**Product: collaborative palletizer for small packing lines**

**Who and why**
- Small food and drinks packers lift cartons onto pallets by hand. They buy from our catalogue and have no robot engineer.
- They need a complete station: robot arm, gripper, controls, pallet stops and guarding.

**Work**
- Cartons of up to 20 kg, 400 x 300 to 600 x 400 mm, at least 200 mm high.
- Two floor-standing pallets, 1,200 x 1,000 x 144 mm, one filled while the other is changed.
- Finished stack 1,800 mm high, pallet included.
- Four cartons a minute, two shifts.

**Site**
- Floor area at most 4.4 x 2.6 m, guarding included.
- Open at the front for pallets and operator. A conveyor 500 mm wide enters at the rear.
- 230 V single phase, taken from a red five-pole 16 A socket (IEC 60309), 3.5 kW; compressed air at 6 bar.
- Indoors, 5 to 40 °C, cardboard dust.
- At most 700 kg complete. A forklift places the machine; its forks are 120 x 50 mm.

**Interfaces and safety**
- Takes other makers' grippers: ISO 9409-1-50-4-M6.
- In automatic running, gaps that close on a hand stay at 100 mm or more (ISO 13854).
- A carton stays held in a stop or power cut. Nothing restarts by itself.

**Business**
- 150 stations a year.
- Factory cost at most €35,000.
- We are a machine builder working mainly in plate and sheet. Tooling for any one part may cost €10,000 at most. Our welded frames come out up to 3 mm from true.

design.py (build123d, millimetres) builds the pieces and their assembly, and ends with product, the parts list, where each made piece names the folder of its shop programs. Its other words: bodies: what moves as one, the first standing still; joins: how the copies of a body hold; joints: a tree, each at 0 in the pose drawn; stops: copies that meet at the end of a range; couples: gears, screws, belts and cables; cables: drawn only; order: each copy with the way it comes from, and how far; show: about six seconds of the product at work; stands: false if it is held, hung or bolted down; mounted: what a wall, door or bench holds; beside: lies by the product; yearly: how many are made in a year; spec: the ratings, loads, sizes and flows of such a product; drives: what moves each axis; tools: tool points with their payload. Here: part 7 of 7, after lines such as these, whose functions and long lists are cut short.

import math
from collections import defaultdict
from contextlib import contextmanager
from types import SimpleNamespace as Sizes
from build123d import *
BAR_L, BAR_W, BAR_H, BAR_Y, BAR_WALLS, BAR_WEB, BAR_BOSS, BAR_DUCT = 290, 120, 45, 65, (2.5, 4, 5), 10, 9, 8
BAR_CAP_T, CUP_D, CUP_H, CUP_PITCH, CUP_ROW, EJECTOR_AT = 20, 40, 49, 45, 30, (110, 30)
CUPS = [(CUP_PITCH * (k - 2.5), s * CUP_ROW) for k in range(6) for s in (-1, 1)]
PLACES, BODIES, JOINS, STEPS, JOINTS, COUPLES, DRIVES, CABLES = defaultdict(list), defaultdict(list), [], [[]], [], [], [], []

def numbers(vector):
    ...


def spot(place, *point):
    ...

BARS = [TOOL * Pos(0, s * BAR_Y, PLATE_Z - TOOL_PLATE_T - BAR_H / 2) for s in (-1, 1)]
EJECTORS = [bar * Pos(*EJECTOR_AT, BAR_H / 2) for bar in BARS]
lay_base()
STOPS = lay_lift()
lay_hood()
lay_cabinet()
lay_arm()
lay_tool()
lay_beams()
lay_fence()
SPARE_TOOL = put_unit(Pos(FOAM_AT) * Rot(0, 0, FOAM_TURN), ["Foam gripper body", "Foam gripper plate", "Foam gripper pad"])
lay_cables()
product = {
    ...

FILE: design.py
    # 230 V 16 A: plug, cord, main switch, breaker, filter, terminal row; from there the two supplies and the lift drive. These black cables have three cores.
    # Earth (green): from the cord to the terminal row, and from there to a stud each on cabinet, deck, column and hood; a strap reaches the door.
    # 48 V 62 A: arm supply, 16 mm2 to the 40 A breaker, two contactors in series, then a red and a black single core of 6 mm2 (150 C, 4.5 across) to the base joint's board
    #   and on to shoulder and elbow. A 20 A fuse on the elbow's board guards the 2.5 mm2 cores to the wrists. The chopper takes what the arm feeds back.
    #   The controller shares the supply among the joints: 60 A for seconds, 32 A in the mean and while the lift drives, so full torque and full speed come together in one big joint at a time, and only while the lift stands: they take 56 A.
    # 24 V 10 A: control supply to the controller and the safety controller. Its 0 V is tied to the arm supply's in the cabinet; the black core is the arm's only return.
    # The violet bus cable has five cores: 24 V (fused; logic and encoders), CANH, CANL, and two safe lines, GATES and BRAKES. These are 48 V from the 3 A line fuse, ahead of
    #   the contactors, each through two contacts of the safety controller. GATES alone feeds the gate drivers and BRAKES alone the brake coils; no motor can feed either back.
    #   CAN ends in 120 ohms at both ends: in the robot controller, and on the flange joint's board, whose solder link is closed.
    # Each joint's board drives its motor (three orange cores, 6 mm2; wrists 1.5 mm2) and its brake (red), and reads both encoders (grey).
    # Phase currents, all day and at peak: base and shoulder 28 and 41 A, elbow 17 and 29 A, wrist and flange 6 and 11 A; the top sixth of each speed comes by field weakening.
    #   The shoulder's stage loses 12 W, which a gap pad and the bridge's three legs lead into the housing.
    # The lift drive feeds the servo and its brake (orange) and the brake on the ball screw (red), reads its encoder (grey), and dumps into the braking resistor.
    #   The screw's brake holds 4 N m against the load's 2.2, whatever the belt does; the drive drops it as soon as the motor's torque goes missing.
    # The lift's loop (48 V, return, bus and air) is a harness of its own: column plug and union behind the hatch, base plug and union in the connector box.
    # The safety controller reads the reset button and the pendant's Start, and on two channels each: both emergency stops, the scanner's fields, the key switch (one make, one forced
    #   break contact), the pendant's three-position enabling switch and the motion monitor. Channels that disagree stop the cell.
    #   The monitor checks each joint's motor encoder against its output encoder, from their own sealed frames on CAN, and reads the lift's; it watches every speed and limit below.
    # Stop: the controller ramps all axes down in 0.45 s. At 0.5 s the safety controller cuts BRAKES and the lift's brakes, then GATES, both contactors and the lift drive's torque (yellow).
    #   With 20 kg the shoulder runs 120 deg/s to a reach of 1200, 90 at 1300, 65 at 1400 and 40 at 1550: that stop then asks under 800 N m of its gear (841) and of the base's bearing (849).
    #   Beyond 1400 it is over its rated torque, so there it only passes through, or stands on its brake.
    # Restart: every stop latches, and nothing starts by itself. The scanner cannot see into the bays, so its protective field closes the fence's whole open front, with a strip across each bay's mouth.
    #   Whoever has looked into both bays presses Reset. Within 10 s the scanner must see them walk out into its outer field, with neither strip crossed, and they must press the
    #   pendant's Start out there. Anything else latches the stop again. The infeed conveyor's own tunnel closes the fence's rear gap.
    # Set-up: with the key turned, the scanner is muted only while the enabling switch is held in its middle position; let go or clenched, it stops. The tool is jogged at 250 mm/s at most.
    # Rescue: no brake opens unless its motor holds the load. A person is freed by jogging, or by raising the lift with all the arm's brakes shut.
    #   A dead joint is first slung from a hoist, and then inched: each press opens its brake for 60 ms, timed by the safety controller, in which the wrist would sink 6 mm.
    # The lift works from 100 up, which leaves more than the 100 that a hand needs (ISO 13854) between the lids and connector box, outlet cover and hose elbow.
    #   The last 100, to park it, are run only with the key turned and the enabling switch held, at 10 mm/s.
    # The controller reads the three steel buttons, the jog keys, pallet sensors, home sensor, air pressure switch and camera, and feeds screen, lamps, fan and air valve.
    #   The two vacuum switches go by the tool socket (24 V, 0 V, two signals; grey) to two inputs of the flange joint's board, which reports them over CAN.
    # Air, 6 bar, 200 l/min: coupling, regulator and valve behind the column, up the mast to the foot, through the outside hose to the two ejectors, which vent the cups when it is shut off.
    #   The valve keeps its place in a stop or a power cut, but the cups hold only while the site has air: without a vacuum reserve, a power cut may drop the carton.
    "cables": CABLES,
    "order": STEPS[0],
    "show": [{"move": {"lift": 240}, "seconds": 1.2},
             {"move": {"lift": 400, "base": 85, "shoulder": 8, "elbow": 30, "wrist": -38, "flange": -30}, "seconds": 1.4},
             {"move": {"lift": 130, "shoulder": -6, "elbow": 28, "wrist": -22}, "seconds": 1.4},
             {"move": {"lift": 400, "shoulder": 8, "elbow": 10, "wrist": -18}, "seconds": 1.4},
             {"move": {"base": 0, "shoulder": 0, "elbow": 0, "wrist": 0, "flange": 0, "lift": 130}, "seconds": 1.4}],
    "stands": False,  # it would stand, but the moving arm asks for M12 floor anchors, which belong to the site
    "mounted": [name for name in BODIES["frame"] if name.startswith(("Bracket toe", "Beam foot", "Post foot"))],
    "beside": SPARE_TOOL,
    "spec": {"grams": 630000, "volts": 230, "watts": 3500,
             "flows": [{"of": "air", "bar": 0.6, "in": numbers(spot(bar, *CUPS[0], 8 - BAR_H / 2 - CUP_H)), "out": numbers(spot(ejector, 0, 0, 8)), "bore": 3.5} for bar, ejector in zip(BARS, EJECTORS)]},
}
